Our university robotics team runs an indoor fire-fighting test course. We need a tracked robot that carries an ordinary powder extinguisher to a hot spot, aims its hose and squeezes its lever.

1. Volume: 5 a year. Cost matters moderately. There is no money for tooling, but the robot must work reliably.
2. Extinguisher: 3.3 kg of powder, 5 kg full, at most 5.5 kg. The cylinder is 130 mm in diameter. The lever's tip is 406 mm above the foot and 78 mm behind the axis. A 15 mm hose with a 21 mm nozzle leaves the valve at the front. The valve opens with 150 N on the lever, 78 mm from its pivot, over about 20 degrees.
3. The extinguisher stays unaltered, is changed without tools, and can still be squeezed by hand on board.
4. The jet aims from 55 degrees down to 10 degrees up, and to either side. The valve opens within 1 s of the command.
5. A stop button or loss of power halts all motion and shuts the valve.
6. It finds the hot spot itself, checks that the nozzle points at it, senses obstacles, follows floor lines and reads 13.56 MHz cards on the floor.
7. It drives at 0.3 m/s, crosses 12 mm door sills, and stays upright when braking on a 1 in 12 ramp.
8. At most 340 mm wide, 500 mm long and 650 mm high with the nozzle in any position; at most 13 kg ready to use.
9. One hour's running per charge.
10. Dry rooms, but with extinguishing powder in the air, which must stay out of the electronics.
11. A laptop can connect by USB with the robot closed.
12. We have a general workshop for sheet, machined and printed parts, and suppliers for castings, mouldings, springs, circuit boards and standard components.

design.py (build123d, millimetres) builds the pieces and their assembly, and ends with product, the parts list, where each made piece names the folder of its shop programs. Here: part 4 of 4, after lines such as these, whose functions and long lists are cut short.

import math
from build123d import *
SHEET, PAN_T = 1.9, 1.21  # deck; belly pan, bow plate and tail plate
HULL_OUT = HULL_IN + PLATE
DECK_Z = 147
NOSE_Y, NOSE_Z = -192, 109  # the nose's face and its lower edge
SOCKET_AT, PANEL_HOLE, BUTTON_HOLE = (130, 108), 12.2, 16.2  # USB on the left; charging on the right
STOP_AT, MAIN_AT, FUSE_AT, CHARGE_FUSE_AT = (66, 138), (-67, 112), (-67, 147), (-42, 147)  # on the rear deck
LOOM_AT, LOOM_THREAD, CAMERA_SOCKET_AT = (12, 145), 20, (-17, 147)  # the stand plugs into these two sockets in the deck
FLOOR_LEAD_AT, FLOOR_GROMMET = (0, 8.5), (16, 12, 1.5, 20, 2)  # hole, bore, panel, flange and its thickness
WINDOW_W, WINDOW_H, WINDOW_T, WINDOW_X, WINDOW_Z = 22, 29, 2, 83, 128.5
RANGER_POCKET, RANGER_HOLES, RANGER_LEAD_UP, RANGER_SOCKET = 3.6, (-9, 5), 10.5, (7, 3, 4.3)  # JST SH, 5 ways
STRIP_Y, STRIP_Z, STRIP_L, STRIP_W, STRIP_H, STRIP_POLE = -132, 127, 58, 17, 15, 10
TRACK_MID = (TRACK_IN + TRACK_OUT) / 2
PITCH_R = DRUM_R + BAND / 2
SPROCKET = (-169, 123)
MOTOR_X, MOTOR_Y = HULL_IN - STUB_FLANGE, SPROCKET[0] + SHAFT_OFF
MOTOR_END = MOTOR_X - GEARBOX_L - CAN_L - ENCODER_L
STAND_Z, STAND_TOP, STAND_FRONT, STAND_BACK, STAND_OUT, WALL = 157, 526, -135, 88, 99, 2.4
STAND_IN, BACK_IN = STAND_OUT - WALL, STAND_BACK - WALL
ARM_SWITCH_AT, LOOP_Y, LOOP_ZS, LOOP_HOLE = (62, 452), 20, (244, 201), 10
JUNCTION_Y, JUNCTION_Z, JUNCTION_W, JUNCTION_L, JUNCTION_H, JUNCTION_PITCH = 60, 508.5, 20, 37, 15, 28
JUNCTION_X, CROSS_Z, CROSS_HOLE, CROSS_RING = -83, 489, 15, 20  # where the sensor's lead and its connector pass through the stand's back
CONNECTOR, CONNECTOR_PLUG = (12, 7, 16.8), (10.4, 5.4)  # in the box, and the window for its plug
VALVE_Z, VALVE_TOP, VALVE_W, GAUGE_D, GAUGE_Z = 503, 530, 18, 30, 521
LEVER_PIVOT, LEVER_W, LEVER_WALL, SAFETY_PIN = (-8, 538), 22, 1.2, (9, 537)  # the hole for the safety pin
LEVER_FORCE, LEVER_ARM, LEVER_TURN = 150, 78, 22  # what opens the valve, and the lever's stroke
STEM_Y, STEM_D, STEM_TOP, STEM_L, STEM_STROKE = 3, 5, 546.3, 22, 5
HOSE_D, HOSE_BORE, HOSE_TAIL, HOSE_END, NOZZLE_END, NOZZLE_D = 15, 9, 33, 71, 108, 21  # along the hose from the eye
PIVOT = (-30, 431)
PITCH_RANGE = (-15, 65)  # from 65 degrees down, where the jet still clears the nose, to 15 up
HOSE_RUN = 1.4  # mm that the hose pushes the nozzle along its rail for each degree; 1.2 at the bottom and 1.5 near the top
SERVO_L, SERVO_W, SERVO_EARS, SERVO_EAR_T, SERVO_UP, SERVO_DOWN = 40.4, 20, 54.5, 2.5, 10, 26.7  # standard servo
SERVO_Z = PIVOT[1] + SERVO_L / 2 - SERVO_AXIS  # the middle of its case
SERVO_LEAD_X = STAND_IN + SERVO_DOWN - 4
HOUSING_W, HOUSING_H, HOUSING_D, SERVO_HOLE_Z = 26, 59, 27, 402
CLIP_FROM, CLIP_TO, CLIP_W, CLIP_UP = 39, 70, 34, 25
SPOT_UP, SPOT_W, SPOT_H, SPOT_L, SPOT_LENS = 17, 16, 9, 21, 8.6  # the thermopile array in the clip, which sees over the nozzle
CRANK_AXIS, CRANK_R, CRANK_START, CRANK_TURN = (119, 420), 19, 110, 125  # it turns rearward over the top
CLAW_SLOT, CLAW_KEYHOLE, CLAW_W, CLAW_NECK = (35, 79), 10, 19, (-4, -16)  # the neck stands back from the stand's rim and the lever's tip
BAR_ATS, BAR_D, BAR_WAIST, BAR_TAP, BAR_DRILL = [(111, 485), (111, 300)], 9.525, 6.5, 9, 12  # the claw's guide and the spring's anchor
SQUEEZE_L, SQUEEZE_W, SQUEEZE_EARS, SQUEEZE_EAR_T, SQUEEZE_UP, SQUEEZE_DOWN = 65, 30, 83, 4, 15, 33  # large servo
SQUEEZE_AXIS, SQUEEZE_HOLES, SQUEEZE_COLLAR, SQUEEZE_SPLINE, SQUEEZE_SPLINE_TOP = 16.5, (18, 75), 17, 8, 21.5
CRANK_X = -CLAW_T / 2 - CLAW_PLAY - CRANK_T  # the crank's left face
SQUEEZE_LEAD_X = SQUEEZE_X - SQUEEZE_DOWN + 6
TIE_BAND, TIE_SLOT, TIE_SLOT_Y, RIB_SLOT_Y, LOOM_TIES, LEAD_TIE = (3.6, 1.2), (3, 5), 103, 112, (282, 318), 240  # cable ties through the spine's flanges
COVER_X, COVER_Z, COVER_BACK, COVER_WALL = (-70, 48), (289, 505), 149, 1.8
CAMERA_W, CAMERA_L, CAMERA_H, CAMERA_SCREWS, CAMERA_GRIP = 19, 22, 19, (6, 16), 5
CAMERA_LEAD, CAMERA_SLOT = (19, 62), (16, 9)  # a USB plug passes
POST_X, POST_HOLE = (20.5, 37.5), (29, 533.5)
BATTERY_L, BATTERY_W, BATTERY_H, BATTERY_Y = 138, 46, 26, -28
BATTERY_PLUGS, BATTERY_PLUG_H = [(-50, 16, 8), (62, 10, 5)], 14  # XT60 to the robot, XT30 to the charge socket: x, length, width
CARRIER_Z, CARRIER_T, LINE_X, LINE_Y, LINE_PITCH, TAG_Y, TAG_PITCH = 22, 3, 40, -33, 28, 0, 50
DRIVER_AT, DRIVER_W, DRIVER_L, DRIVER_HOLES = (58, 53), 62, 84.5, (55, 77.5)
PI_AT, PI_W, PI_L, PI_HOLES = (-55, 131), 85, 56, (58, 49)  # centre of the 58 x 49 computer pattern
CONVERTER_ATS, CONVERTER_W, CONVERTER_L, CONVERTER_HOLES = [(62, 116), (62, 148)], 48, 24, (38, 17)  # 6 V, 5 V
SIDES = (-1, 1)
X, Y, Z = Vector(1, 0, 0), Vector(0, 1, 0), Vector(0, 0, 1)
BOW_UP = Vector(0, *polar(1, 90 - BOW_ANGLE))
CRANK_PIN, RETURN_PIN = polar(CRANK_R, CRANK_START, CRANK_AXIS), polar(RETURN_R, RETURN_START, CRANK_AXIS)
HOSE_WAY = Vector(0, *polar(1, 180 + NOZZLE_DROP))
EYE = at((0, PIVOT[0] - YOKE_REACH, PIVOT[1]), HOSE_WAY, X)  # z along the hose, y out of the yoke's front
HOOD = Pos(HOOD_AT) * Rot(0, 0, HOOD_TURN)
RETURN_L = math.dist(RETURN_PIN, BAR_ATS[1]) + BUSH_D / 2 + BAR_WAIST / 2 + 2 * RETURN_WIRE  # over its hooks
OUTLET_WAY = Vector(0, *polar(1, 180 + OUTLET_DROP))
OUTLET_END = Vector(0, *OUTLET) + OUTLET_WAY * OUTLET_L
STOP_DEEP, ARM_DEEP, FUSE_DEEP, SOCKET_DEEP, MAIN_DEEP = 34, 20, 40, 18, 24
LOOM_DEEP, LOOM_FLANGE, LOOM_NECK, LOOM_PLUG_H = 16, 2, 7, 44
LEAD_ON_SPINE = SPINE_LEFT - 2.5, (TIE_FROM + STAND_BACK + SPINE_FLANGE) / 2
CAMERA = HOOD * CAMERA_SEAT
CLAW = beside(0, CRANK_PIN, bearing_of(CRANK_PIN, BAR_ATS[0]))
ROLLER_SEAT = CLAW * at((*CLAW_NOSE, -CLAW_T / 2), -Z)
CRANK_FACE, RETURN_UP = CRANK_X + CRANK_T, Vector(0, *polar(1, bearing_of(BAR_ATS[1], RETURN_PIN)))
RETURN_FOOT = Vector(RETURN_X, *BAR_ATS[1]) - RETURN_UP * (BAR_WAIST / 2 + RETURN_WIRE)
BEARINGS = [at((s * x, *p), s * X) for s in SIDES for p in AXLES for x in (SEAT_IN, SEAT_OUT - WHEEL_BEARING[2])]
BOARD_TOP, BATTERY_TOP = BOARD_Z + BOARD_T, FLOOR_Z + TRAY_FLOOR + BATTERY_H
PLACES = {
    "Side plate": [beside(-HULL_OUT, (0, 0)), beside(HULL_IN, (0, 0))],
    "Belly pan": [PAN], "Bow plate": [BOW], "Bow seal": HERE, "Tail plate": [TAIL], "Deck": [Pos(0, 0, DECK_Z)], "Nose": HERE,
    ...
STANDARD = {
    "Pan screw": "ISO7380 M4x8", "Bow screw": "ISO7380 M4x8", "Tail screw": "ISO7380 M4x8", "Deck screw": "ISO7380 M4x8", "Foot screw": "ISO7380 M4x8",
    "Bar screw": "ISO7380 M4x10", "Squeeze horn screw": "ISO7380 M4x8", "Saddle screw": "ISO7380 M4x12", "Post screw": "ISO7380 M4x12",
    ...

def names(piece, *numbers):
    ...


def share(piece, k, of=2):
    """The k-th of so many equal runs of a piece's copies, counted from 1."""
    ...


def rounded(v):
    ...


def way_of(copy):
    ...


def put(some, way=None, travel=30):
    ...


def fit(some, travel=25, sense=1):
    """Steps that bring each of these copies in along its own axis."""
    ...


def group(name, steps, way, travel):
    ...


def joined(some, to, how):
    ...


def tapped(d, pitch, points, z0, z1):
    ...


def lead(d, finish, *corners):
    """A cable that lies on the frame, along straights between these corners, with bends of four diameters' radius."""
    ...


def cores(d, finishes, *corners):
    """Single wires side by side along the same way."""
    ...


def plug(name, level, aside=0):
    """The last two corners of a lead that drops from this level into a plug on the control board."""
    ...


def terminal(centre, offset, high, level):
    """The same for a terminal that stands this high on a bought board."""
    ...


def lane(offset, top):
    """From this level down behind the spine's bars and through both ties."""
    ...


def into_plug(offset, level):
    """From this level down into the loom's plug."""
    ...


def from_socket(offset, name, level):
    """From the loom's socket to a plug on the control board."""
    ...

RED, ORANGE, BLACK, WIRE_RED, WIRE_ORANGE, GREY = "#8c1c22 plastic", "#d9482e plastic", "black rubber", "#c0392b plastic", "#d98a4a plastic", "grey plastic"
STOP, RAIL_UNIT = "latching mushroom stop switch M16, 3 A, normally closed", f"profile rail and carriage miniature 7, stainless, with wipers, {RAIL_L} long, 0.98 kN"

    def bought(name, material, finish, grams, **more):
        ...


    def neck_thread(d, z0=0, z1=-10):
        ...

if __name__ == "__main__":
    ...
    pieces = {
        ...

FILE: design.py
        "Stop button": bought(STOP, "PA6", "yellow plastic", 10, threads=neck_thread(16)), "Stop head": bought(STOP, "PA6", "red plastic", 6),
        "Arming switch": bought("latching push switch 16 mm, 3 A", "PA6", RED, 7, threads=neck_thread(16)),
        "Main switch": bought("toggle switch M12, on-off, 25 A 12 V", "bakelite", "nickel", 22, threads=neck_thread(12, 0, 11)),
        "Fuse holder": bought("panel fuse holder M12 with 20 A fuse 6.3 x 32", "bakelite", "black plastic", 10, threads=neck_thread(12)),
        "Charge fuse": bought("panel fuse holder M12 with 5 A fuse 6.3 x 32", "bakelite", "black plastic", 10, threads=neck_thread(12)),
        "Loom socket": bought("circular panel socket M20, 15 ways, 5 A, keyed", "zinc alloy", "nickel", 14,
                              threads=neck_thread(LOOM_THREAD) + neck_thread(LOOM_THREAD, LOOM_FLANGE, LOOM_FLANGE + LOOM_NECK)),
        "Loom plug": bought("circular cable plug M20, 15 ways, 5 A, keyed, with gland", "zinc alloy", "nickel", 26,
                            threads=tapped(LOOM_THREAD, 1, [(0, 0)], LOOM_FLANGE + 1, LOOM_FLANGE + LOOM_NECK)),
        "Loom nut": bought("panel nut M20 x 1", "brass", "nickel", 3.5, threads=tapped(LOOM_THREAD, 1, [(0, 0)], 0, 3)),
        "USB socket": bought("USB-C panel socket M12", "PA6", "blue plastic", 5, threads=neck_thread(12)),
        "Charge socket": bought("panel charging socket M12, 12.6 V 5 A", "PA6", "black plastic", 3, threads=neck_thread(12)),
        "Panel nut": bought("panel nut M12 x 1", "brass", "nickel", 1.4, threads=tapped(12, 1, [(0, 0)], 0, 3)),
        "Button nut": bought("panel nut M16 x 1", "PA6", "black plastic", 1, threads=tapped(16, 1, [(0, 0)], 0, 4)),
        "Floor grommet": bought("rubber grommet for a 16 mm hole, 16 x 12, 1.5 mm panel", "rubber", BLACK, 1.1, flexible=True),
        "Wheel circlip": bought("shaft circlip DIN 471 8 x 0.8, groove 7.6 x 0.9", "spring steel", "blackened steel", 0.24, flexible=True),
        "Hub circlip": bought("shaft circlip DIN 471 20 x 1.2, groove 19 x 1.3", "spring steel", "blackened steel", 1.3, flexible=True),
        "Stand spacer": bought("aluminium round spacer M5 x 12, plain, outside 10, black", "aluminium", "black paint", 1.8),
        "Return spacer": bought("aluminium round spacer M5 x 5, plain, outside 10", "aluminium", "aluminium", 0.8),
        **{piece: {"bought": name} for piece, name in STANDARD.items()},
    }
    for dark in ("Stand bolt", "Stand washer", "Post screw", "Spot screw", "Roller screw", "Roller washer", "Roller inner ring", "Roller outer ring"):
        pieces[dark]["finish"] = "blackened steel"

    SIDE_NAMES = {1: "left", 2: "right"}
    WHEELS = {}  # body: axle number, wheel, what else turns with it
    for k, side in SIDE_NAMES.items():
        for n, road in enumerate(share("Road wheel", k), 1):
            WHEELS[f"{side} road wheel {n}"] = (4 * k - 4 + n, road, [])
        WHEELS[f"{side} idler"] = (4 * k, f"Idler-{k}", [f"Idler disc-{k}", *share("Disc screw", k)])

    def bearing_steps(kind, n, out):
        """A pair of bearings, one from each side."""
        return [step for i, way in ((2 * n - 1, -out), (2 * n, out)) for step in put([f"{kind} outer ring-{i}", f"{kind} inner ring-{i}"], way, 20)]

    def wheel_steps(body):
        n, wheel, more = WHEELS[body]
        out = way_of(wheel)
        steps = put([wheel]) + bearing_steps("Wheel", n, out) + fit(more[:1], sense=-1) + fit(more[1:])
        return group(body, steps, out, 35) + fit([f"Wheel circlip-{n}"], 10)

    def side_steps(k):
        out = SIDES[k - 1] * X
        steps = (put([f"Side plate-{k}"]) + put([f"Stub axle-{k}"], -out, 55) + put([f"Track motor-{k}", f"Track motor shaft-{k}"], -out, 30) + fit(share("Motor screw", k))
                 + fit(share("Axle", k), 10) + fit(share("Axle bolt", k), 20))
        return group(f"{SIDE_NAMES[k]} side", steps, out, 110) + fit(share("Pan screw", k))

    def hub_steps(k):
        out, (inner, outer) = SIDES[k - 1] * X, share("Hub circlip", k)
        steps = put([f"Drive hub-{k}"]) + bearing_steps("Hub", k, out) + fit([f"Toothed disc-{k}"], sense=-1) + fit(share("Hub screw", k))
        return (fit([inner], 30) + group(f"{SIDE_NAMES[k]} sprocket", steps, out, 40) + fit([outer], 10) + fit([f"Drive shaft-{k}"], 55) + fit(share("Shaft set screw", k), 12)
                + fit([f"Outer disc-{k}"]) + fit(share("Drive screw", k)))

    def into_spine(some, reach):
        """In from behind, and across toward the servo's flange."""
        return [{"put": some, "path": [[reach, 0, 0], [0, 75, 0]]}]

    def servo_steps(k):
        out, screws = SIDES[k - 1] * X, share("Servo screw", k)
        return (put([f"Servo-{k}", f"Servo output-{k}", f"Servo horn-{k}"], -out, 40) + fit([f"Horn screw-{k}"], 12)
                + fit(share("Servo washer", k), 10) + fit(screws[::2], 15) + fit(share("Servo nut", k), 35)
                + group(f"{SIDE_NAMES[k]} housing", put([f"Servo housing-{k}"]) + fit(share("Housing insert", k)), out, 35) + fit(screws[1::2], 15))

    def saddle_steps(k):
        return group(f"saddle {k}", put([f"Saddle-{k}"]) + fit(share("Saddle insert", k)) + put([f"Saddle pad-{k}"], -Y), -Y, 30)

    # Screws in metal threads and inserts go in with medium threadlocker. Axle bolts take 5 N m; screws that clamp plastic take 1 N m at most.
    # The leads under the deck are plugged into the boards before the deck goes on; the stand's leads end in the loom's plug and the camera's.
    # Sealant fills the floor grommet round its leads, and the seam between nose and deck before the stand goes on.
    # The claw's slot, both bushes and the return spring are greased. To change the extinguisher, without tools: push the hose sideways out of the clip, which then
    # runs down its rail, open the strap, and lift it straight out.
    NOZZLE_GUIDE = [copy for piece in ("Rail", "Rail stop screw", "Rail stop washer", "Rail stop nut", "Sensor clip", "Spot sensor", "Spot screw", "Clip insert", "Clip screw")
                    for copy in names(piece)]
    TO_KEYHOLE = CLAW.x_axis.direction * (CLAW_SLOT[0] - math.dist(CRANK_PIN, BAR_ATS[0]))
    order = [
        *put(["Belly pan-1"]), *fit("Pan nut", 10), *fit("Standoff", sense=-1), *fit("Computer standoff", sense=-1), *fit("Floor grommet", 10),
        *side_steps(1), *put(names("Cross tie"), -Z), *side_steps(2), *fit("Tie screw"),
        *group("nose", put(["Nose-1"]) + fit("Nose insert") + fit("Ranger insert") + fit("Ranger") + fit("Ranger screw") + fit("Ranger window")
               + fit("Terminal strip") + fit("Strip screw"), Z, 60), *fit("Nose screw"),
        *[step for body in WHEELS for step in wheel_steps(body)], *hub_steps(1), *hub_steps(2),
        *group("floor sensors", put(["Sensor carrier-1"]) + fit("Carrier insert") + fit("Sensor insert")
               + put(["Line sensor-1", "Line lamp-1"], -Z) + put(["Line sensor-2", "Line lamp-2"], -Z)
               + fit("Tag reader") + fit("Sensor screw"), -Z, 30),
        *put(["Battery tray-1"], Z, 110), *fit("Tray screw"),
        *put(["Control board-1", "Track driver-1", "Computer-1", "Servo converter-1", "Logic converter-1"], Z, 100), *fit("Board screw"), *fit("Computer screw"),
        *fit(["USB socket-1"]), *fit("Charge socket"), *fit(names("Panel nut", 1, 2)), *put(["Nose pane-1"], Y, 25),
        *group("deck", put(["Deck-1"]) + fit("Deck nut", 10) + fit("Stand nut", 10) + fit(["Fuse holder-1", "Charge fuse-1", "USB socket-2", "Loom socket-1"], 45)
               + fit("Main switch", 35, -1) + put(["Stop button-1", "Stop head-1"], Z, 40) + fit(names("Panel nut", 3, 4, 5, 6), 45) + fit(["Button nut-1", "Loom nut-1"], 40), Z, 50),
        *fit("Deck screw"), {"put": ["Left track-1", "Right track-1"], "in_place": "wound"},  # each is laid round its wheels open, and closed with its last pin
        *group("stand", put(["Stand-1"]) + fit("Stand spacer", 15, -1) + fit("Cover insert") + servo_steps(1) + servo_steps(2) + fit("Arming switch") + fit(["Button nut-2"])
               + group("junction", put(["Junction box-1"]) + fit("Sensor connector", sense=-1), X, 25) + fit("Junction screw"), Z, 40),
        *fit("Stand washer", 70), *fit("Stand bolt", 70),
        {"group": "squeeze unit", "steps": put(["Spine-1"]) + fit("Squeeze nut", 10) + into_spine(["Squeeze motor-1", "Squeeze shaft-1", "Squeeze horn-1"], SQUEEZE_DOWN + 1)
               + fit("Squeeze horn screw", 65) + into_spine(names("Squeeze washer"), 25) + into_spine(names("Squeeze screw"), 35)
               + into_spine(["Crank-1"], 10) + into_spine(names("Crank sunk screw"), 15)
               + group("claw", put(["Claw-1"]) + fit("Roller washer", 10) + put(["Roller outer ring-1", "Roller inner ring-1"], -X, 10) + fit("Roller screw", 15)
                       + [{"put": ["Guide bar-1"], "path": [rounded(TO_KEYHOLE), [45, 0, 0]]}], Y, 60)
               + put(["Guide bar-2"], Y) + fit("Bar screw", 12) + into_spine(["Crank bush-1"], 10) + fit("Crank screw", 45)},
        {"put": ["@squeeze unit"], "path": [[0, 0, 15], [0, 60, 0]]}, *fit("Foot screw"), *saddle_steps(1), *saddle_steps(2), *fit("Saddle screw"),
        *put(["Return spacer-1"], Y, 40), *into_spine(["Crank bush-2"], 10), *fit("Return screw", 45), *put(["Return spring-1"], Y, 40),
        *group("camera", put(["Camera post-1"]) + fit("Post insert") + fit("Hood pillar") + fit("Thermal camera") + fit("Camera screw", 12)
               + group("hood", put(["Camera hood-1"]) + fit("Hood insert"), Z, 40) + fit("Hood screw", 15), Z, 80), *fit("Post screw"),
        *put(["Seat pad-1"], Z, 70),
        *group("yoke", put(["Left arm-1"]) + put(["Right arm-1"], X) + fit("Eye screw", 20) + fit("Eye nut", 10)
               + group("nozzle guide", put(["Rail-1", "Carriage-1"]) + fit("Rail stop screw", 12) + fit("Rail stop washer", 6) + fit("Rail stop nut", 6)
                       + group("clip", put(["Sensor clip-1"]) + fit("Clip insert", 10) + fit("Spot sensor", 35, -1) + fit("Spot screw"), EYE.y_axis.direction, 20)
                       + fit("Clip screw", 12), EYE.y_axis.direction, 45) + fit("Carriage screw", 15), -Y, 60),
        *[{"put": share("Arm screw", k), "path": [[-19 * s, 0, 0], [0, 0, 130]]} for k, s in enumerate(SIDES, 1)],
        {**put(["Cylinder-1", "Powder-1", "Valve-1", "Valve stem-1", "Gauge dial-1", "Handle-1", "Lever-1"], Z, 440)[0],
         "aside": {copy: rounded(HOSE_WAY * HOSE_RUN * PITCH_RANGE[1]) for copy in NOZZLE_GUIDE}}, {"put": ["Cylinder strap-1"], "in_place": "tied"},
        *put(["Hose end-1", "Nozzle-1"], X, 30), *fit("Loom plug", 15),
        {"put": names("Loom tie") + names("Lead tie"), "in_place": "tied"}, *fit("Squeeze cover", 65), *fit("Cover screw"),
        {"put": ["Battery-1"], "path": [[0, 0, 14], [0, -70, 0], [0, 0, -110]]}, {"put": ["Battery strap-1"], "in_place": "tied"},
        *group("bow", put(["Bow plate-1"]) + fit("Bow nut", 10) + put(["Bow seal-1"], BOW_UP, 30), -Y, 150), *fit("Bow screw"),
        *group("tail", put(["Tail plate-1"]) + fit("Tail nut", 10) + put(["Vent filter-1"], Z, 110), Y, 30), *fit("Tail screw"),
    ]

    joins = [
        *joined(names("Pan nut") + names("Standoff") + names("Computer standoff"), "Belly pan-1", "press"), *joined(names("Deck nut") + names("Stand nut"), "Deck-1", "press"),
        *joined("Squeeze nut", "Spine-1", "press"), *joined("Bow nut", "Bow plate-1", "press"), *joined("Tail nut", "Tail plate-1", "press"),
        *joined(names("Loom tie") + names("Lead tie"), "Spine-1", "tie"),
        *[join for k in SIDE_NAMES for join in joined(share("Hub outer ring", k), f"Drive hub-{k}", "press") + joined(share("Hub circlip", k), f"Stub axle-{k}", "snap")],
        *joined("Floor grommet", "Belly pan-1", "snap"), *joined("Stand spacer", "Stand-1", "glue"), ["Vent filter-1", "Tail plate-1", "glue"], ["Bow seal-1", "Bow plate-1", "glue"], ["Nose pane-1", "Nose-1", "glue"],
        *joined(names("Nose insert") + names("Ranger insert"), "Nose-1", "press"), *joined("Ranger window", "Nose-1", "glue"),
        *joined(names("Carrier insert") + names("Sensor insert"), "Sensor carrier-1", "press"), *joined("Cover insert", "Stand-1", "press"), *joined("Clip insert", "Sensor clip-1", "press"),
        *joined("Post insert", "Camera post-1", "press"), *joined("Hood insert", "Camera hood-1", "press"),
        *[join for k in (1, 2) for join in joined(share("Housing insert", k), f"Servo housing-{k}", "press") + joined(share("Saddle insert", k), f"Saddle-{k}", "press")
          + [[f"Saddle pad-{k}", f"Saddle-{k}", "glue"]]],
        *[join for n, wheel, _ in WHEELS.values() for join in joined(share("Wheel outer ring", n, 8), wheel, "press") + [[f"Wheel circlip-{n}", f"Axle-{n}", "snap"]]],
        ["Seat pad-1", "Stand-1", "glue"], ["Cylinder-1", "Seat pad-1", "rests"], ["Cylinder strap-1", "Cylinder-1", "tie"], ["Cylinder strap-1", "Saddle-1", "tie"],
        ["Battery strap-1", "Battery-1", "tie"], ["Battery strap-1", "Battery tray-1", "tie"], ["Hose end-1", "Sensor clip-1", "snap"],
        ["Gauge dial-1", "Valve-1", "crimp"],
    ]

    # Rails. The 11.1 V 5 Ah pack gives up to 20 A through the fuse and the main switch to the control board (2.5 mm2).
    # Charging: from the pack's protection board (2.5 mm2) through a 5 A fuse of its own to the charge socket (0.75 mm2).
    # Logic: 11.1 V, fused at 3 A, to the logic converter (0.5 mm2), whose 5 V, 3 A feed the computer, and by it the thermal camera (USB) and the tag reader (SPI).
    #   Behind the same fuse, regulators on the board give 5 V to the microcontroller, current monitor, encoders, rangers, line sensors and the nozzle's thermopile, and 3.3 V to the tilt sensor.
    #   The computer talks to the microcontroller through an open-drain buffer, so that a laptop on the USB socket can too.
    # Actuators: 11.1 V, 17 A behind the board's 30 A relay, whose 0.1 A coil current, fused at 0.5 A, runs through the stop button
    #   and the arming switch and is dropped after 0.5 s without commands.
    #   Track motors, 5.5 A each stalled: dual 10 A driver (1.5 mm2), pairs of 0.75 mm2 by way of the terminal strip. Their encoders have leads of their own.
    #   Starts, stops and reversals are ramped at 0.2 g, half of what tips the robot, and the tilt sensor stops it on a slope of 10 degrees.
    #   Servos, 2.6 A each stalled: servo converter, fused at 5 A, 6 V 8 A, back to the board and up the orange leads (0.34 mm2), by way of the loom's plug.
    #   Squeeze servo, 2.7 A at work and 7.7 A stalled: a 4 A fuse and a current monitor, by which it backs off at 3.3 A (6.5 N m); 0.75 mm2 by way of the loom's plug.
    #   Its own potentiometer gives the crank's angle. Without power the return spring turns it back, so that the stop button shuts the valve.
    SERVO_TAIL, MOTOR_Z = SERVO_Z - SERVO_L / 2, SPROCKET[1]
    FLOOR_RISE, CROSS_Y = FLOOR_LEAD_AT[1] - 2, 134  # leads rise ahead of the control board, and cross behind the claw
    WAYS = {"left servo": (-3, -2), "right servo": (2.5, -2.5), "spot": (-2, 3), "squeeze": (2.5, 2.5), "arm": (0, 0)}  # in the loom
    PAIR, SERVO_CORES = (WIRE_RED, "black plastic"), (WIRE_ORANGE, WIRE_RED, "#7a4a2a plastic")
    (POWER_X, _, _), (CHARGE_X, _, _), PLUG_TOP = *BATTERY_PLUGS, BATTERY_TOP + BATTERY_PLUG_H
    USB_X, USB_Y, _ = plug("usb", 0)[0]
    HEADER, RANGER_Z, STRIP_MID = 24.5, WINDOW_Z + RANGER_LEAD_UP, STRIP_Z + 5
    in_hood, in_clip = lambda *p: (HOOD * Pos(*p)).position, lambda *p: rounded((EYE * Pos(*p)).position)

    def servo_lead(s):
        return [(s * SERVO_LEAD_X, PIVOT[0], SERVO_TAIL), (s * SERVO_LEAD_X, PIVOT[0], SERVO_HOLE_Z), (s * 87, PIVOT[0], SERVO_HOLE_Z), (s * 87, -12, SERVO_HOLE_Z), (s * 93, -12, 488)]

    cables = [
        {"d": HOSE_D - 0.2, "finish": BLACK, "through": [  # the hose, from the valve through the yoke's eye to the nozzle
            ["frame", rounded(OUTLET_END), rounded(OUTLET_WAY)],
            *[[body, in_clip(0, 0, z), rounded(HOSE_WAY)] for body, z in (("yoke", 0), ("nozzle", HOSE_TAIL), ("nozzle", HOSE_END))]]},
        lead(3, WIRE_RED, (POWER_X - 3.6, BATTERY_Y, PLUG_TOP), (POWER_X - 3.6, BATTERY_Y, 103), (POWER_X - 3.6, 10, 103), (-78, 60, 92), (*FUSE_AT, 92), (*FUSE_AT, DECK_Z - FUSE_DEEP)),
        lead(3, WIRE_RED, (FUSE_AT[0], FUSE_AT[1] - 5.25, 128), (MAIN_AT[0], MAIN_AT[1] + 14, 128)),
        lead(3, WIRE_RED, (*MAIN_AT, DECK_Z - SHEET - MAIN_DEEP), (*MAIN_AT, 96), *plug("battery", 96, 3.6)),
        lead(3, BLACK, (POWER_X + 3.6, BATTERY_Y, PLUG_TOP), (POWER_X + 3.6, BATTERY_Y, 103), *plug("battery", 103, -3.6)),
        lead(3, WIRE_RED, (CHARGE_X - 2.5, BATTERY_Y, PLUG_TOP), (CHARGE_X - 2.5, BATTERY_Y, 108), (CHARGE_X - 2.5, 20, 108), (CHARGE_FUSE_AT[0], 105, 91), (*CHARGE_FUSE_AT, 91),
             (*CHARGE_FUSE_AT, DECK_Z - FUSE_DEEP)),
        lead(2, WIRE_RED, (CHARGE_FUSE_AT[0], CHARGE_FUSE_AT[1] - 5.25, 122), (CHARGE_FUSE_AT[0], 126, 122), (28, 126, 122), (52, SOCKET_AT[0] - 2, SOCKET_AT[1]),
             (HULL_OUT - SOCKET_DEEP, SOCKET_AT[0] - 2, SOCKET_AT[1])),
        lead(2, BLACK, (HULL_OUT - SOCKET_DEEP, SOCKET_AT[0], SOCKET_AT[1] - 2.5), (CHARGE_X + 2.5, SOCKET_AT[0], SOCKET_AT[1] - 2.5), (CHARGE_X + 2.5, BATTERY_Y, SOCKET_AT[1] - 2.5),
             (CHARGE_X + 2.5, BATTERY_Y, PLUG_TOP)),
        lead(3, "blue plastic", (SOCKET_DEEP - HULL_OUT, *SOCKET_AT), (-48, *SOCKET_AT), (USB_X, USB_Y + 20, 84), (USB_X, USB_Y + 20, BOARD_TOP + 6), (USB_X, USB_Y, BOARD_TOP + 6)),
        *cores(1.5, PAIR, (*STOP_AT, DECK_Z - STOP_DEEP), (*STOP_AT, 100), *plug("stop", 100)),
        *cores(1.3, ["#c9c9c0 plastic"] * 2, (ARM_DEEP - STAND_OUT, *ARM_SWITCH_AT), (-70, *ARM_SWITCH_AT), (-70, ARM_SWITCH_AT[0], 434), (-93, 60, 410), (-93, 40, 290),
             (-86, LOOP_Y, 262), (-86, LOOP_Y, LOOP_ZS[0]), (-110, LOOP_Y, LOOP_ZS[0]), (-119, LOOP_Y, 232), (-119, LOOP_Y, 213), (-110, LOOP_Y, LOOP_ZS[1]),
             (-86, LOOP_Y, LOOP_ZS[1]), (-50, 66, LOOP_ZS[1]), (-50, 66, DECK_Z + 5), (-50, 100, DECK_Z + 5), (-50, 112, 204), *into_plug(WAYS["arm"], 204)),
        # track drives
        *cores(2.5, PAIR, *plug("tracks", 86)[::-1], *terminal(DRIVER_AT, (0, -36), 13, 86)),
        lead(3, GREY, *plug("driver signals", 76)[::-1], *terminal(DRIVER_AT, (0, 37), 8, 76)),

        *[cable for k, s in enumerate(SIDES, 1) for cable in (
            *cores(2, PAIR, *terminal(DRIVER_AT, (s * 14, -36), 13, 120)[::-1], (s * STRIP_POLE, -90, STRIP_MID), (s * STRIP_POLE, STRIP_Y + STRIP_W / 2, STRIP_MID)),
            *cores(2, PAIR, (s * STRIP_POLE, STRIP_Y - STRIP_W / 2, STRIP_MID), (s * STRIP_POLE, MOTOR_Y, STRIP_MID), (s * MOTOR_END, MOTOR_Y, STRIP_MID)),
            lead(3, GREY, (s * MOTOR_END, MOTOR_Y, MOTOR_Z - 7), (s * 6.5, MOTOR_Y, MOTOR_Z - 7), (s * 6.5, -100, 102), *plug(f"{SIDE_NAMES[k]} encoder", 102)),
            *cores(0.9, [*PAIR, GREY, GREY], (s * WINDOW_X, NOSE_Y + WINDOW_T + RANGER_POCKET + RANGER_SOCKET[2], RANGER_Z), (s * WINDOW_X, -176, RANGER_Z), (s * 2, -176, RANGER_Z), (s * 2, -176, 111),
                 (s * 2, -100, 88), *plug(f"{SIDE_NAMES[k]} ranger", 88)),
            *cores(0.9, [*PAIR, GREY], (s * LINE_X, LINE_Y, CARRIER_Z), (s * LINE_X, LINE_Y, 33), (s * 3.2, FLOOR_RISE, 33), (s * 3.2, FLOOR_RISE, 78 + 3 * s),
                 *plug(f"{SIDE_NAMES[k]} line", 78 + 3 * s)))],
        # computer and converters
        lead(3, GREY, (0, FLOOR_RISE, CARRIER_Z), (0, FLOOR_RISE, 105), *terminal(PI_AT, (6, HEADER), 8.5, 105)),
        lead(3, GREY, *plug("computer", 76)[::-1], *terminal(PI_AT, (-13, HEADER), 8.5, 76)),
        *cores(1.7, PAIR, *plug("6 V feed", 81)[::-1], *terminal(CONVERTER_ATS[0], (-19.5, 4), 10, 81)),
        *cores(1.7, PAIR, *plug("6 V return", 84)[::-1], *terminal(CONVERTER_ATS[0], (19.5, -4), 10, 84)),
        *cores(1.7, PAIR, *plug("5 V feed", 89)[::-1], *terminal(CONVERTER_ATS[1], (-19.5, 4), 10, 89)),
        *cores(1.7, PAIR, *terminal(CONVERTER_ATS[1], (19.5, -4), 10, 81)[::-1], *terminal(PI_AT, (-21, HEADER), 8.5, 81)),
        # from the deck's sockets to the boards
        *[cable for name, level in (("left servo", 116), ("right servo", 112)) for cable in cores(1.3, SERVO_CORES, *from_socket(WAYS[name], name, level))],
        *cores(1.7, SERVO_CORES, *from_socket(WAYS["squeeze"], "squeeze", 98)), *cores(1.3, ["#c9c9c0 plastic"] * 2, *from_socket(WAYS["arm"], "arm", 104)),
        lead(3, GREY, *from_socket(WAYS["spot"], "spot", 108)),
        lead(3, BLACK, (*CAMERA_SOCKET_AT, DECK_Z - SOCKET_DEEP), (*CAMERA_SOCKET_AT, 92), (22, PI_AT[1] + 19, 92), (22, PI_AT[1] + 19, BOARD_TOP + 8),
             (PI_AT[0] + 54, PI_AT[1] + 19, BOARD_TOP + 8)),
        # down the stand to the loom's plug and the camera's socket
        *cores(1.3, SERVO_CORES, *servo_lead(-1), (-93, 38, 520), (-93, 76, 531), (-93, 103, 531), (-93, 103, CROSS_Z + 6), (-56, 103, CROSS_Z + 6), (-42, CROSS_Y, CROSS_Z + 6),
               (10, CROSS_Y, CROSS_Z + 6), *lane(WAYS["left servo"], 475), *into_plug(WAYS["left servo"], 220)),
        *cores(1.3, SERVO_CORES, *servo_lead(1), (91, 48, 516), (58, 68, 536), (POST_HOLE[0], 68, POST_HOLE[1]), (POST_HOLE[0], 104, POST_HOLE[1]),
               *lane(WAYS["right servo"], POST_HOLE[1]), *into_plug(WAYS["right servo"], 220)),
        lead(3, GREY, (JUNCTION_X, JUNCTION_Y, JUNCTION_Z - CONNECTOR[1] / 2), (JUNCTION_X, JUNCTION_Y, CROSS_Z), (JUNCTION_X, 102, CROSS_Z), (-56, 102, CROSS_Z), (-42, CROSS_Y, CROSS_Z),
             (10, CROSS_Y, CROSS_Z), *lane(WAYS["spot"], 468), *into_plug(WAYS["spot"], 220)),
        lead(3, BLACK, (CAMERA * Pos(0, CAMERA_L, CAMERA_H / 2)).position, in_hood(*CAMERA_LEAD, 19), in_hood(*CAMERA_LEAD, -14), *lane(WAYS["squeeze"], 514),
             (*CAMERA_SOCKET_AT, 230), (*CAMERA_SOCKET_AT, DECK_Z - 6)),
        *cores(1.7, SERVO_CORES, (SQUEEZE_LEAD_X, CRANK_AXIS[0], CRANK_AXIS[1] + SQUEEZE_AXIS - SQUEEZE_L), (SQUEEZE_LEAD_X, CRANK_AXIS[0], COVER_Z[0] - 12),
               (*LEAD_ON_SPINE, LEAD_TIE + 20), (*LEAD_ON_SPINE, LEAD_TIE - 15), (LEAD_ON_SPINE[0], 122, 211), *into_plug(WAYS["squeeze"], 211)),
        # the nozzle sensor's lead hangs in a loop that follows the yoke
        {"d": 3, "finish": "#d8b8b0 plastic", "through": [
            ["frame", [-STAND_IN + CONNECTOR[2], JUNCTION_Y, JUNCTION_Z], [1, 0, 0]], ["frame", [-66, JUNCTION_Y, 512], [0.8, 0, 0.6]], ["frame", [-49, 48, 542], [0.3, -0.6, 0.75]],
            ["frame", [-44, 12, 549], [0.05, -0.9, -0.4]], ["frame", [-50, -40, 505], [-0.15, -0.7, -0.7]], ["nozzle", [-93, -112, 428], [-0.1, -0.6, -0.8]],
            ["nozzle", [-72, -140, 407], [0.9, -0.4, 0]], ["nozzle", in_clip(-CLIP_W / 2 - 4, SPOT_UP, CLIP_FROM + 3), [1, 0, 0]],
            ["nozzle", in_clip(-SPOT_W / 2, SPOT_UP, CLIP_FROM + 3), [1, 0, 0]]]},
    ]

    ROLL = 300
    product = {
        "name": "AutoFire tracked fire extinguisher robot",
        "yearly": 5,  # a student team's prototypes
        "pieces": pieces,
        "bodies": {
            "frame": ["Belly pan-1"],
            **{f"{side} sprocket": [copy for piece in ("Drive hub", "Drive shaft", "Track motor shaft", "Hub outer ring", "Toothed disc", "Outer disc", "Hub screw", "Drive screw",
                                                       "Shaft set screw") for copy in share(piece, k)] for k, side in SIDE_NAMES.items()},
            **{body: [wheel, *more, *share("Wheel outer ring", n, 8)] for body, (n, wheel, more) in WHEELS.items()},
            "yoke": [copy for piece in ("Left arm", "Right arm", "Servo output", "Servo horn", "Horn screw", "Arm screw", "Eye screw", "Eye nut", "Carriage", "Carriage screw")
                     for copy in names(piece)],
            "nozzle": [*NOZZLE_GUIDE, "Hose end-1", "Nozzle-1"],
            "crank": [copy for piece in ("Crank", "Squeeze shaft", "Squeeze horn", "Squeeze horn screw", "Crank sunk screw", "Crank bush", "Crank screw", "Return spacer", "Return screw")
                      for copy in names(piece)],
            "claw": ["Claw-1", "Roller washer-1", "Roller inner ring-1", "Roller screw-1"],
            "roller": ["Roller outer ring-1"],
            "lever": ["Lever-1"],
            "valve stem": ["Valve stem-1"],
        },
        "joins": joins,
        "joints": [
            *[{"name": f"{side} track", "type": "hinge", "on": "frame", "moves": f"{side} sprocket", "at": [SIDES[k - 1] * TRACK_MID, *SPROCKET], "axis": [1, 0, 0]} for k, side in SIDE_NAMES.items()],
            *[{"name": body, "type": "hinge", "on": "frame", "moves": body, "at": rounded(BEARINGS[2 * n - 1].position), "axis": [1, 0, 0]} for body, (n, _, _) in WHEELS.items()],
            {"name": "nozzle pitch", "type": "hinge", "on": "frame", "moves": "yoke", "at": [0, *PIVOT], "axis": [-1, 0, 0], "range": list(PITCH_RANGE)},
            {"name": "hose run", "type": "slide", "on": "yoke", "moves": "nozzle", "at": rounded(PLACES["Carriage"][0].position), "axis": rounded(HOSE_WAY), "range": [HOSE_RUN * a for a in PITCH_RANGE]},
            {"name": "squeeze", "type": "hinge", "on": "frame", "moves": "crank", "at": [CRANK_X, *CRANK_AXIS], "axis": [-1, 0, 0], "range": [0, CRANK_TURN]},
            {"name": "claw", "type": "hinge", "on": "crank", "moves": "claw", "at": [0, *CRANK_PIN], "axis": [1, 0, 0]},
            {"name": "roller", "type": "hinge", "on": "claw", "moves": "roller", "at": rounded(ROLLER_SEAT.position), "axis": [1, 0, 0]},
            {"name": "lever", "type": "hinge", "on": "frame", "moves": "lever", "at": [0, *LEVER_PIVOT], "axis": [-1, 0, 0], "range": [0, LEVER_TURN]},
            {"name": "valve", "type": "slide", "on": "frame", "moves": "valve stem", "at": [0, STEM_Y, VALVE_TOP], "axis": [0, 0, 1], "range": [-STEM_STROKE, 0]},
        ],
        "loops": [{"between": ["claw", "frame"], "type": "slot", "at": [0, *BAR_ATS[0]], "axis": [1, 0, 0], "along": rounded(CLAW.x_axis.direction)}],
        "springs": [{"copy": "Return spring-1", "from": ["frame", rounded(RETURN_FOOT)], "to": ["crank", rounded(RETURN_FOOT + RETURN_UP * RETURN_L)]}],
        "couples": [
            *[{"follows": body, "drive": f"{SIDE_NAMES[k]} track", "between": [more[0], f"Toothed disc-{k}"] if more else [wheel, f"Outer disc-{k}" if n % 4 == 1 else f"Drive hub-{k}"],
               "belt": f"{SIDE_NAMES[k].title()} track-1"} for body, (n, wheel, more) in WHEELS.items() for k in [(n + 3) // 4]],
            {"follows": "hose run", "drive": "nozzle pitch", "ratio": HOSE_RUN, "cable": True},  # the hose, fast at the valve, pushes the clip along its rail
        ],
        "followers": [{"joint": "lever", "between": ["Lever-1", "Roller outer ring-1"], "toward": -1}, {"joint": "valve", "between": ["Valve stem-1", "Lever-1"], "toward": 1}],
        "rolls": {"along": [0, -1, 0], "wheels": []},  # it runs on its tracks, which the sprockets drive; no wheel touches the floor
        "drives": [
            *[{"joint": f"{side} track", "by": [f"Track motor-{k}", f"Track motor shaft-{k}"], "rated": 0.9, "peak": 2.25, "speed": 667} for k, side in SIDE_NAMES.items()],
            *[{"joint": "nozzle pitch", "by": [f"Servo-{k}", f"Servo output-{k}"], "rated": 0.65, "peak": 1.8, "speed": 300} for k in SIDE_NAMES],
            {"joint": "squeeze", "by": ["Squeeze motor-1", "Squeeze shaft-1"], "rated": 5.5, "peak": 6.5, "speed": 250},  # the peak is the current limit's
        ],
        "tools": [{"on": "Nozzle-1", "at": in_clip(0, 0, NOZZLE_END), "payload_kg": 0.3}],  # the hose's stiffness and the powder in it
        "carries": [{"on": ["Seat pad-1"], "newtons": 55}],
        "cables": cables,
        "order": order,
        "show": [
            {"move": {"roll": ROLL, "left track": math.degrees(ROLL / PITCH_R), "right track": math.degrees(ROLL / PITCH_R), "nozzle pitch": PITCH_RANGE[0]}, "seconds": 1.2},
            {"move": {"nozzle pitch": PITCH_RANGE[1]}, "seconds": 1.4},
            {"move": {"squeeze": CRANK_TURN}, "seconds": 1},
            {"move": {"nozzle pitch": 25}, "seconds": 1.4},
            {"move": {"squeeze": 0, "nozzle pitch": 0}, "seconds": 1.2},
        ],
        "spec": {"size": [300, 384, 589], "grams": 11300,
                 "volts": 11.1, "run_hours": 1,
                 "work": [{"drive": "squeeze", "by": "motor", "out": "lever", "travel": 19, "newtons": LEVER_FORCE * LEVER_ARM, "rated": 5500}]},
    }
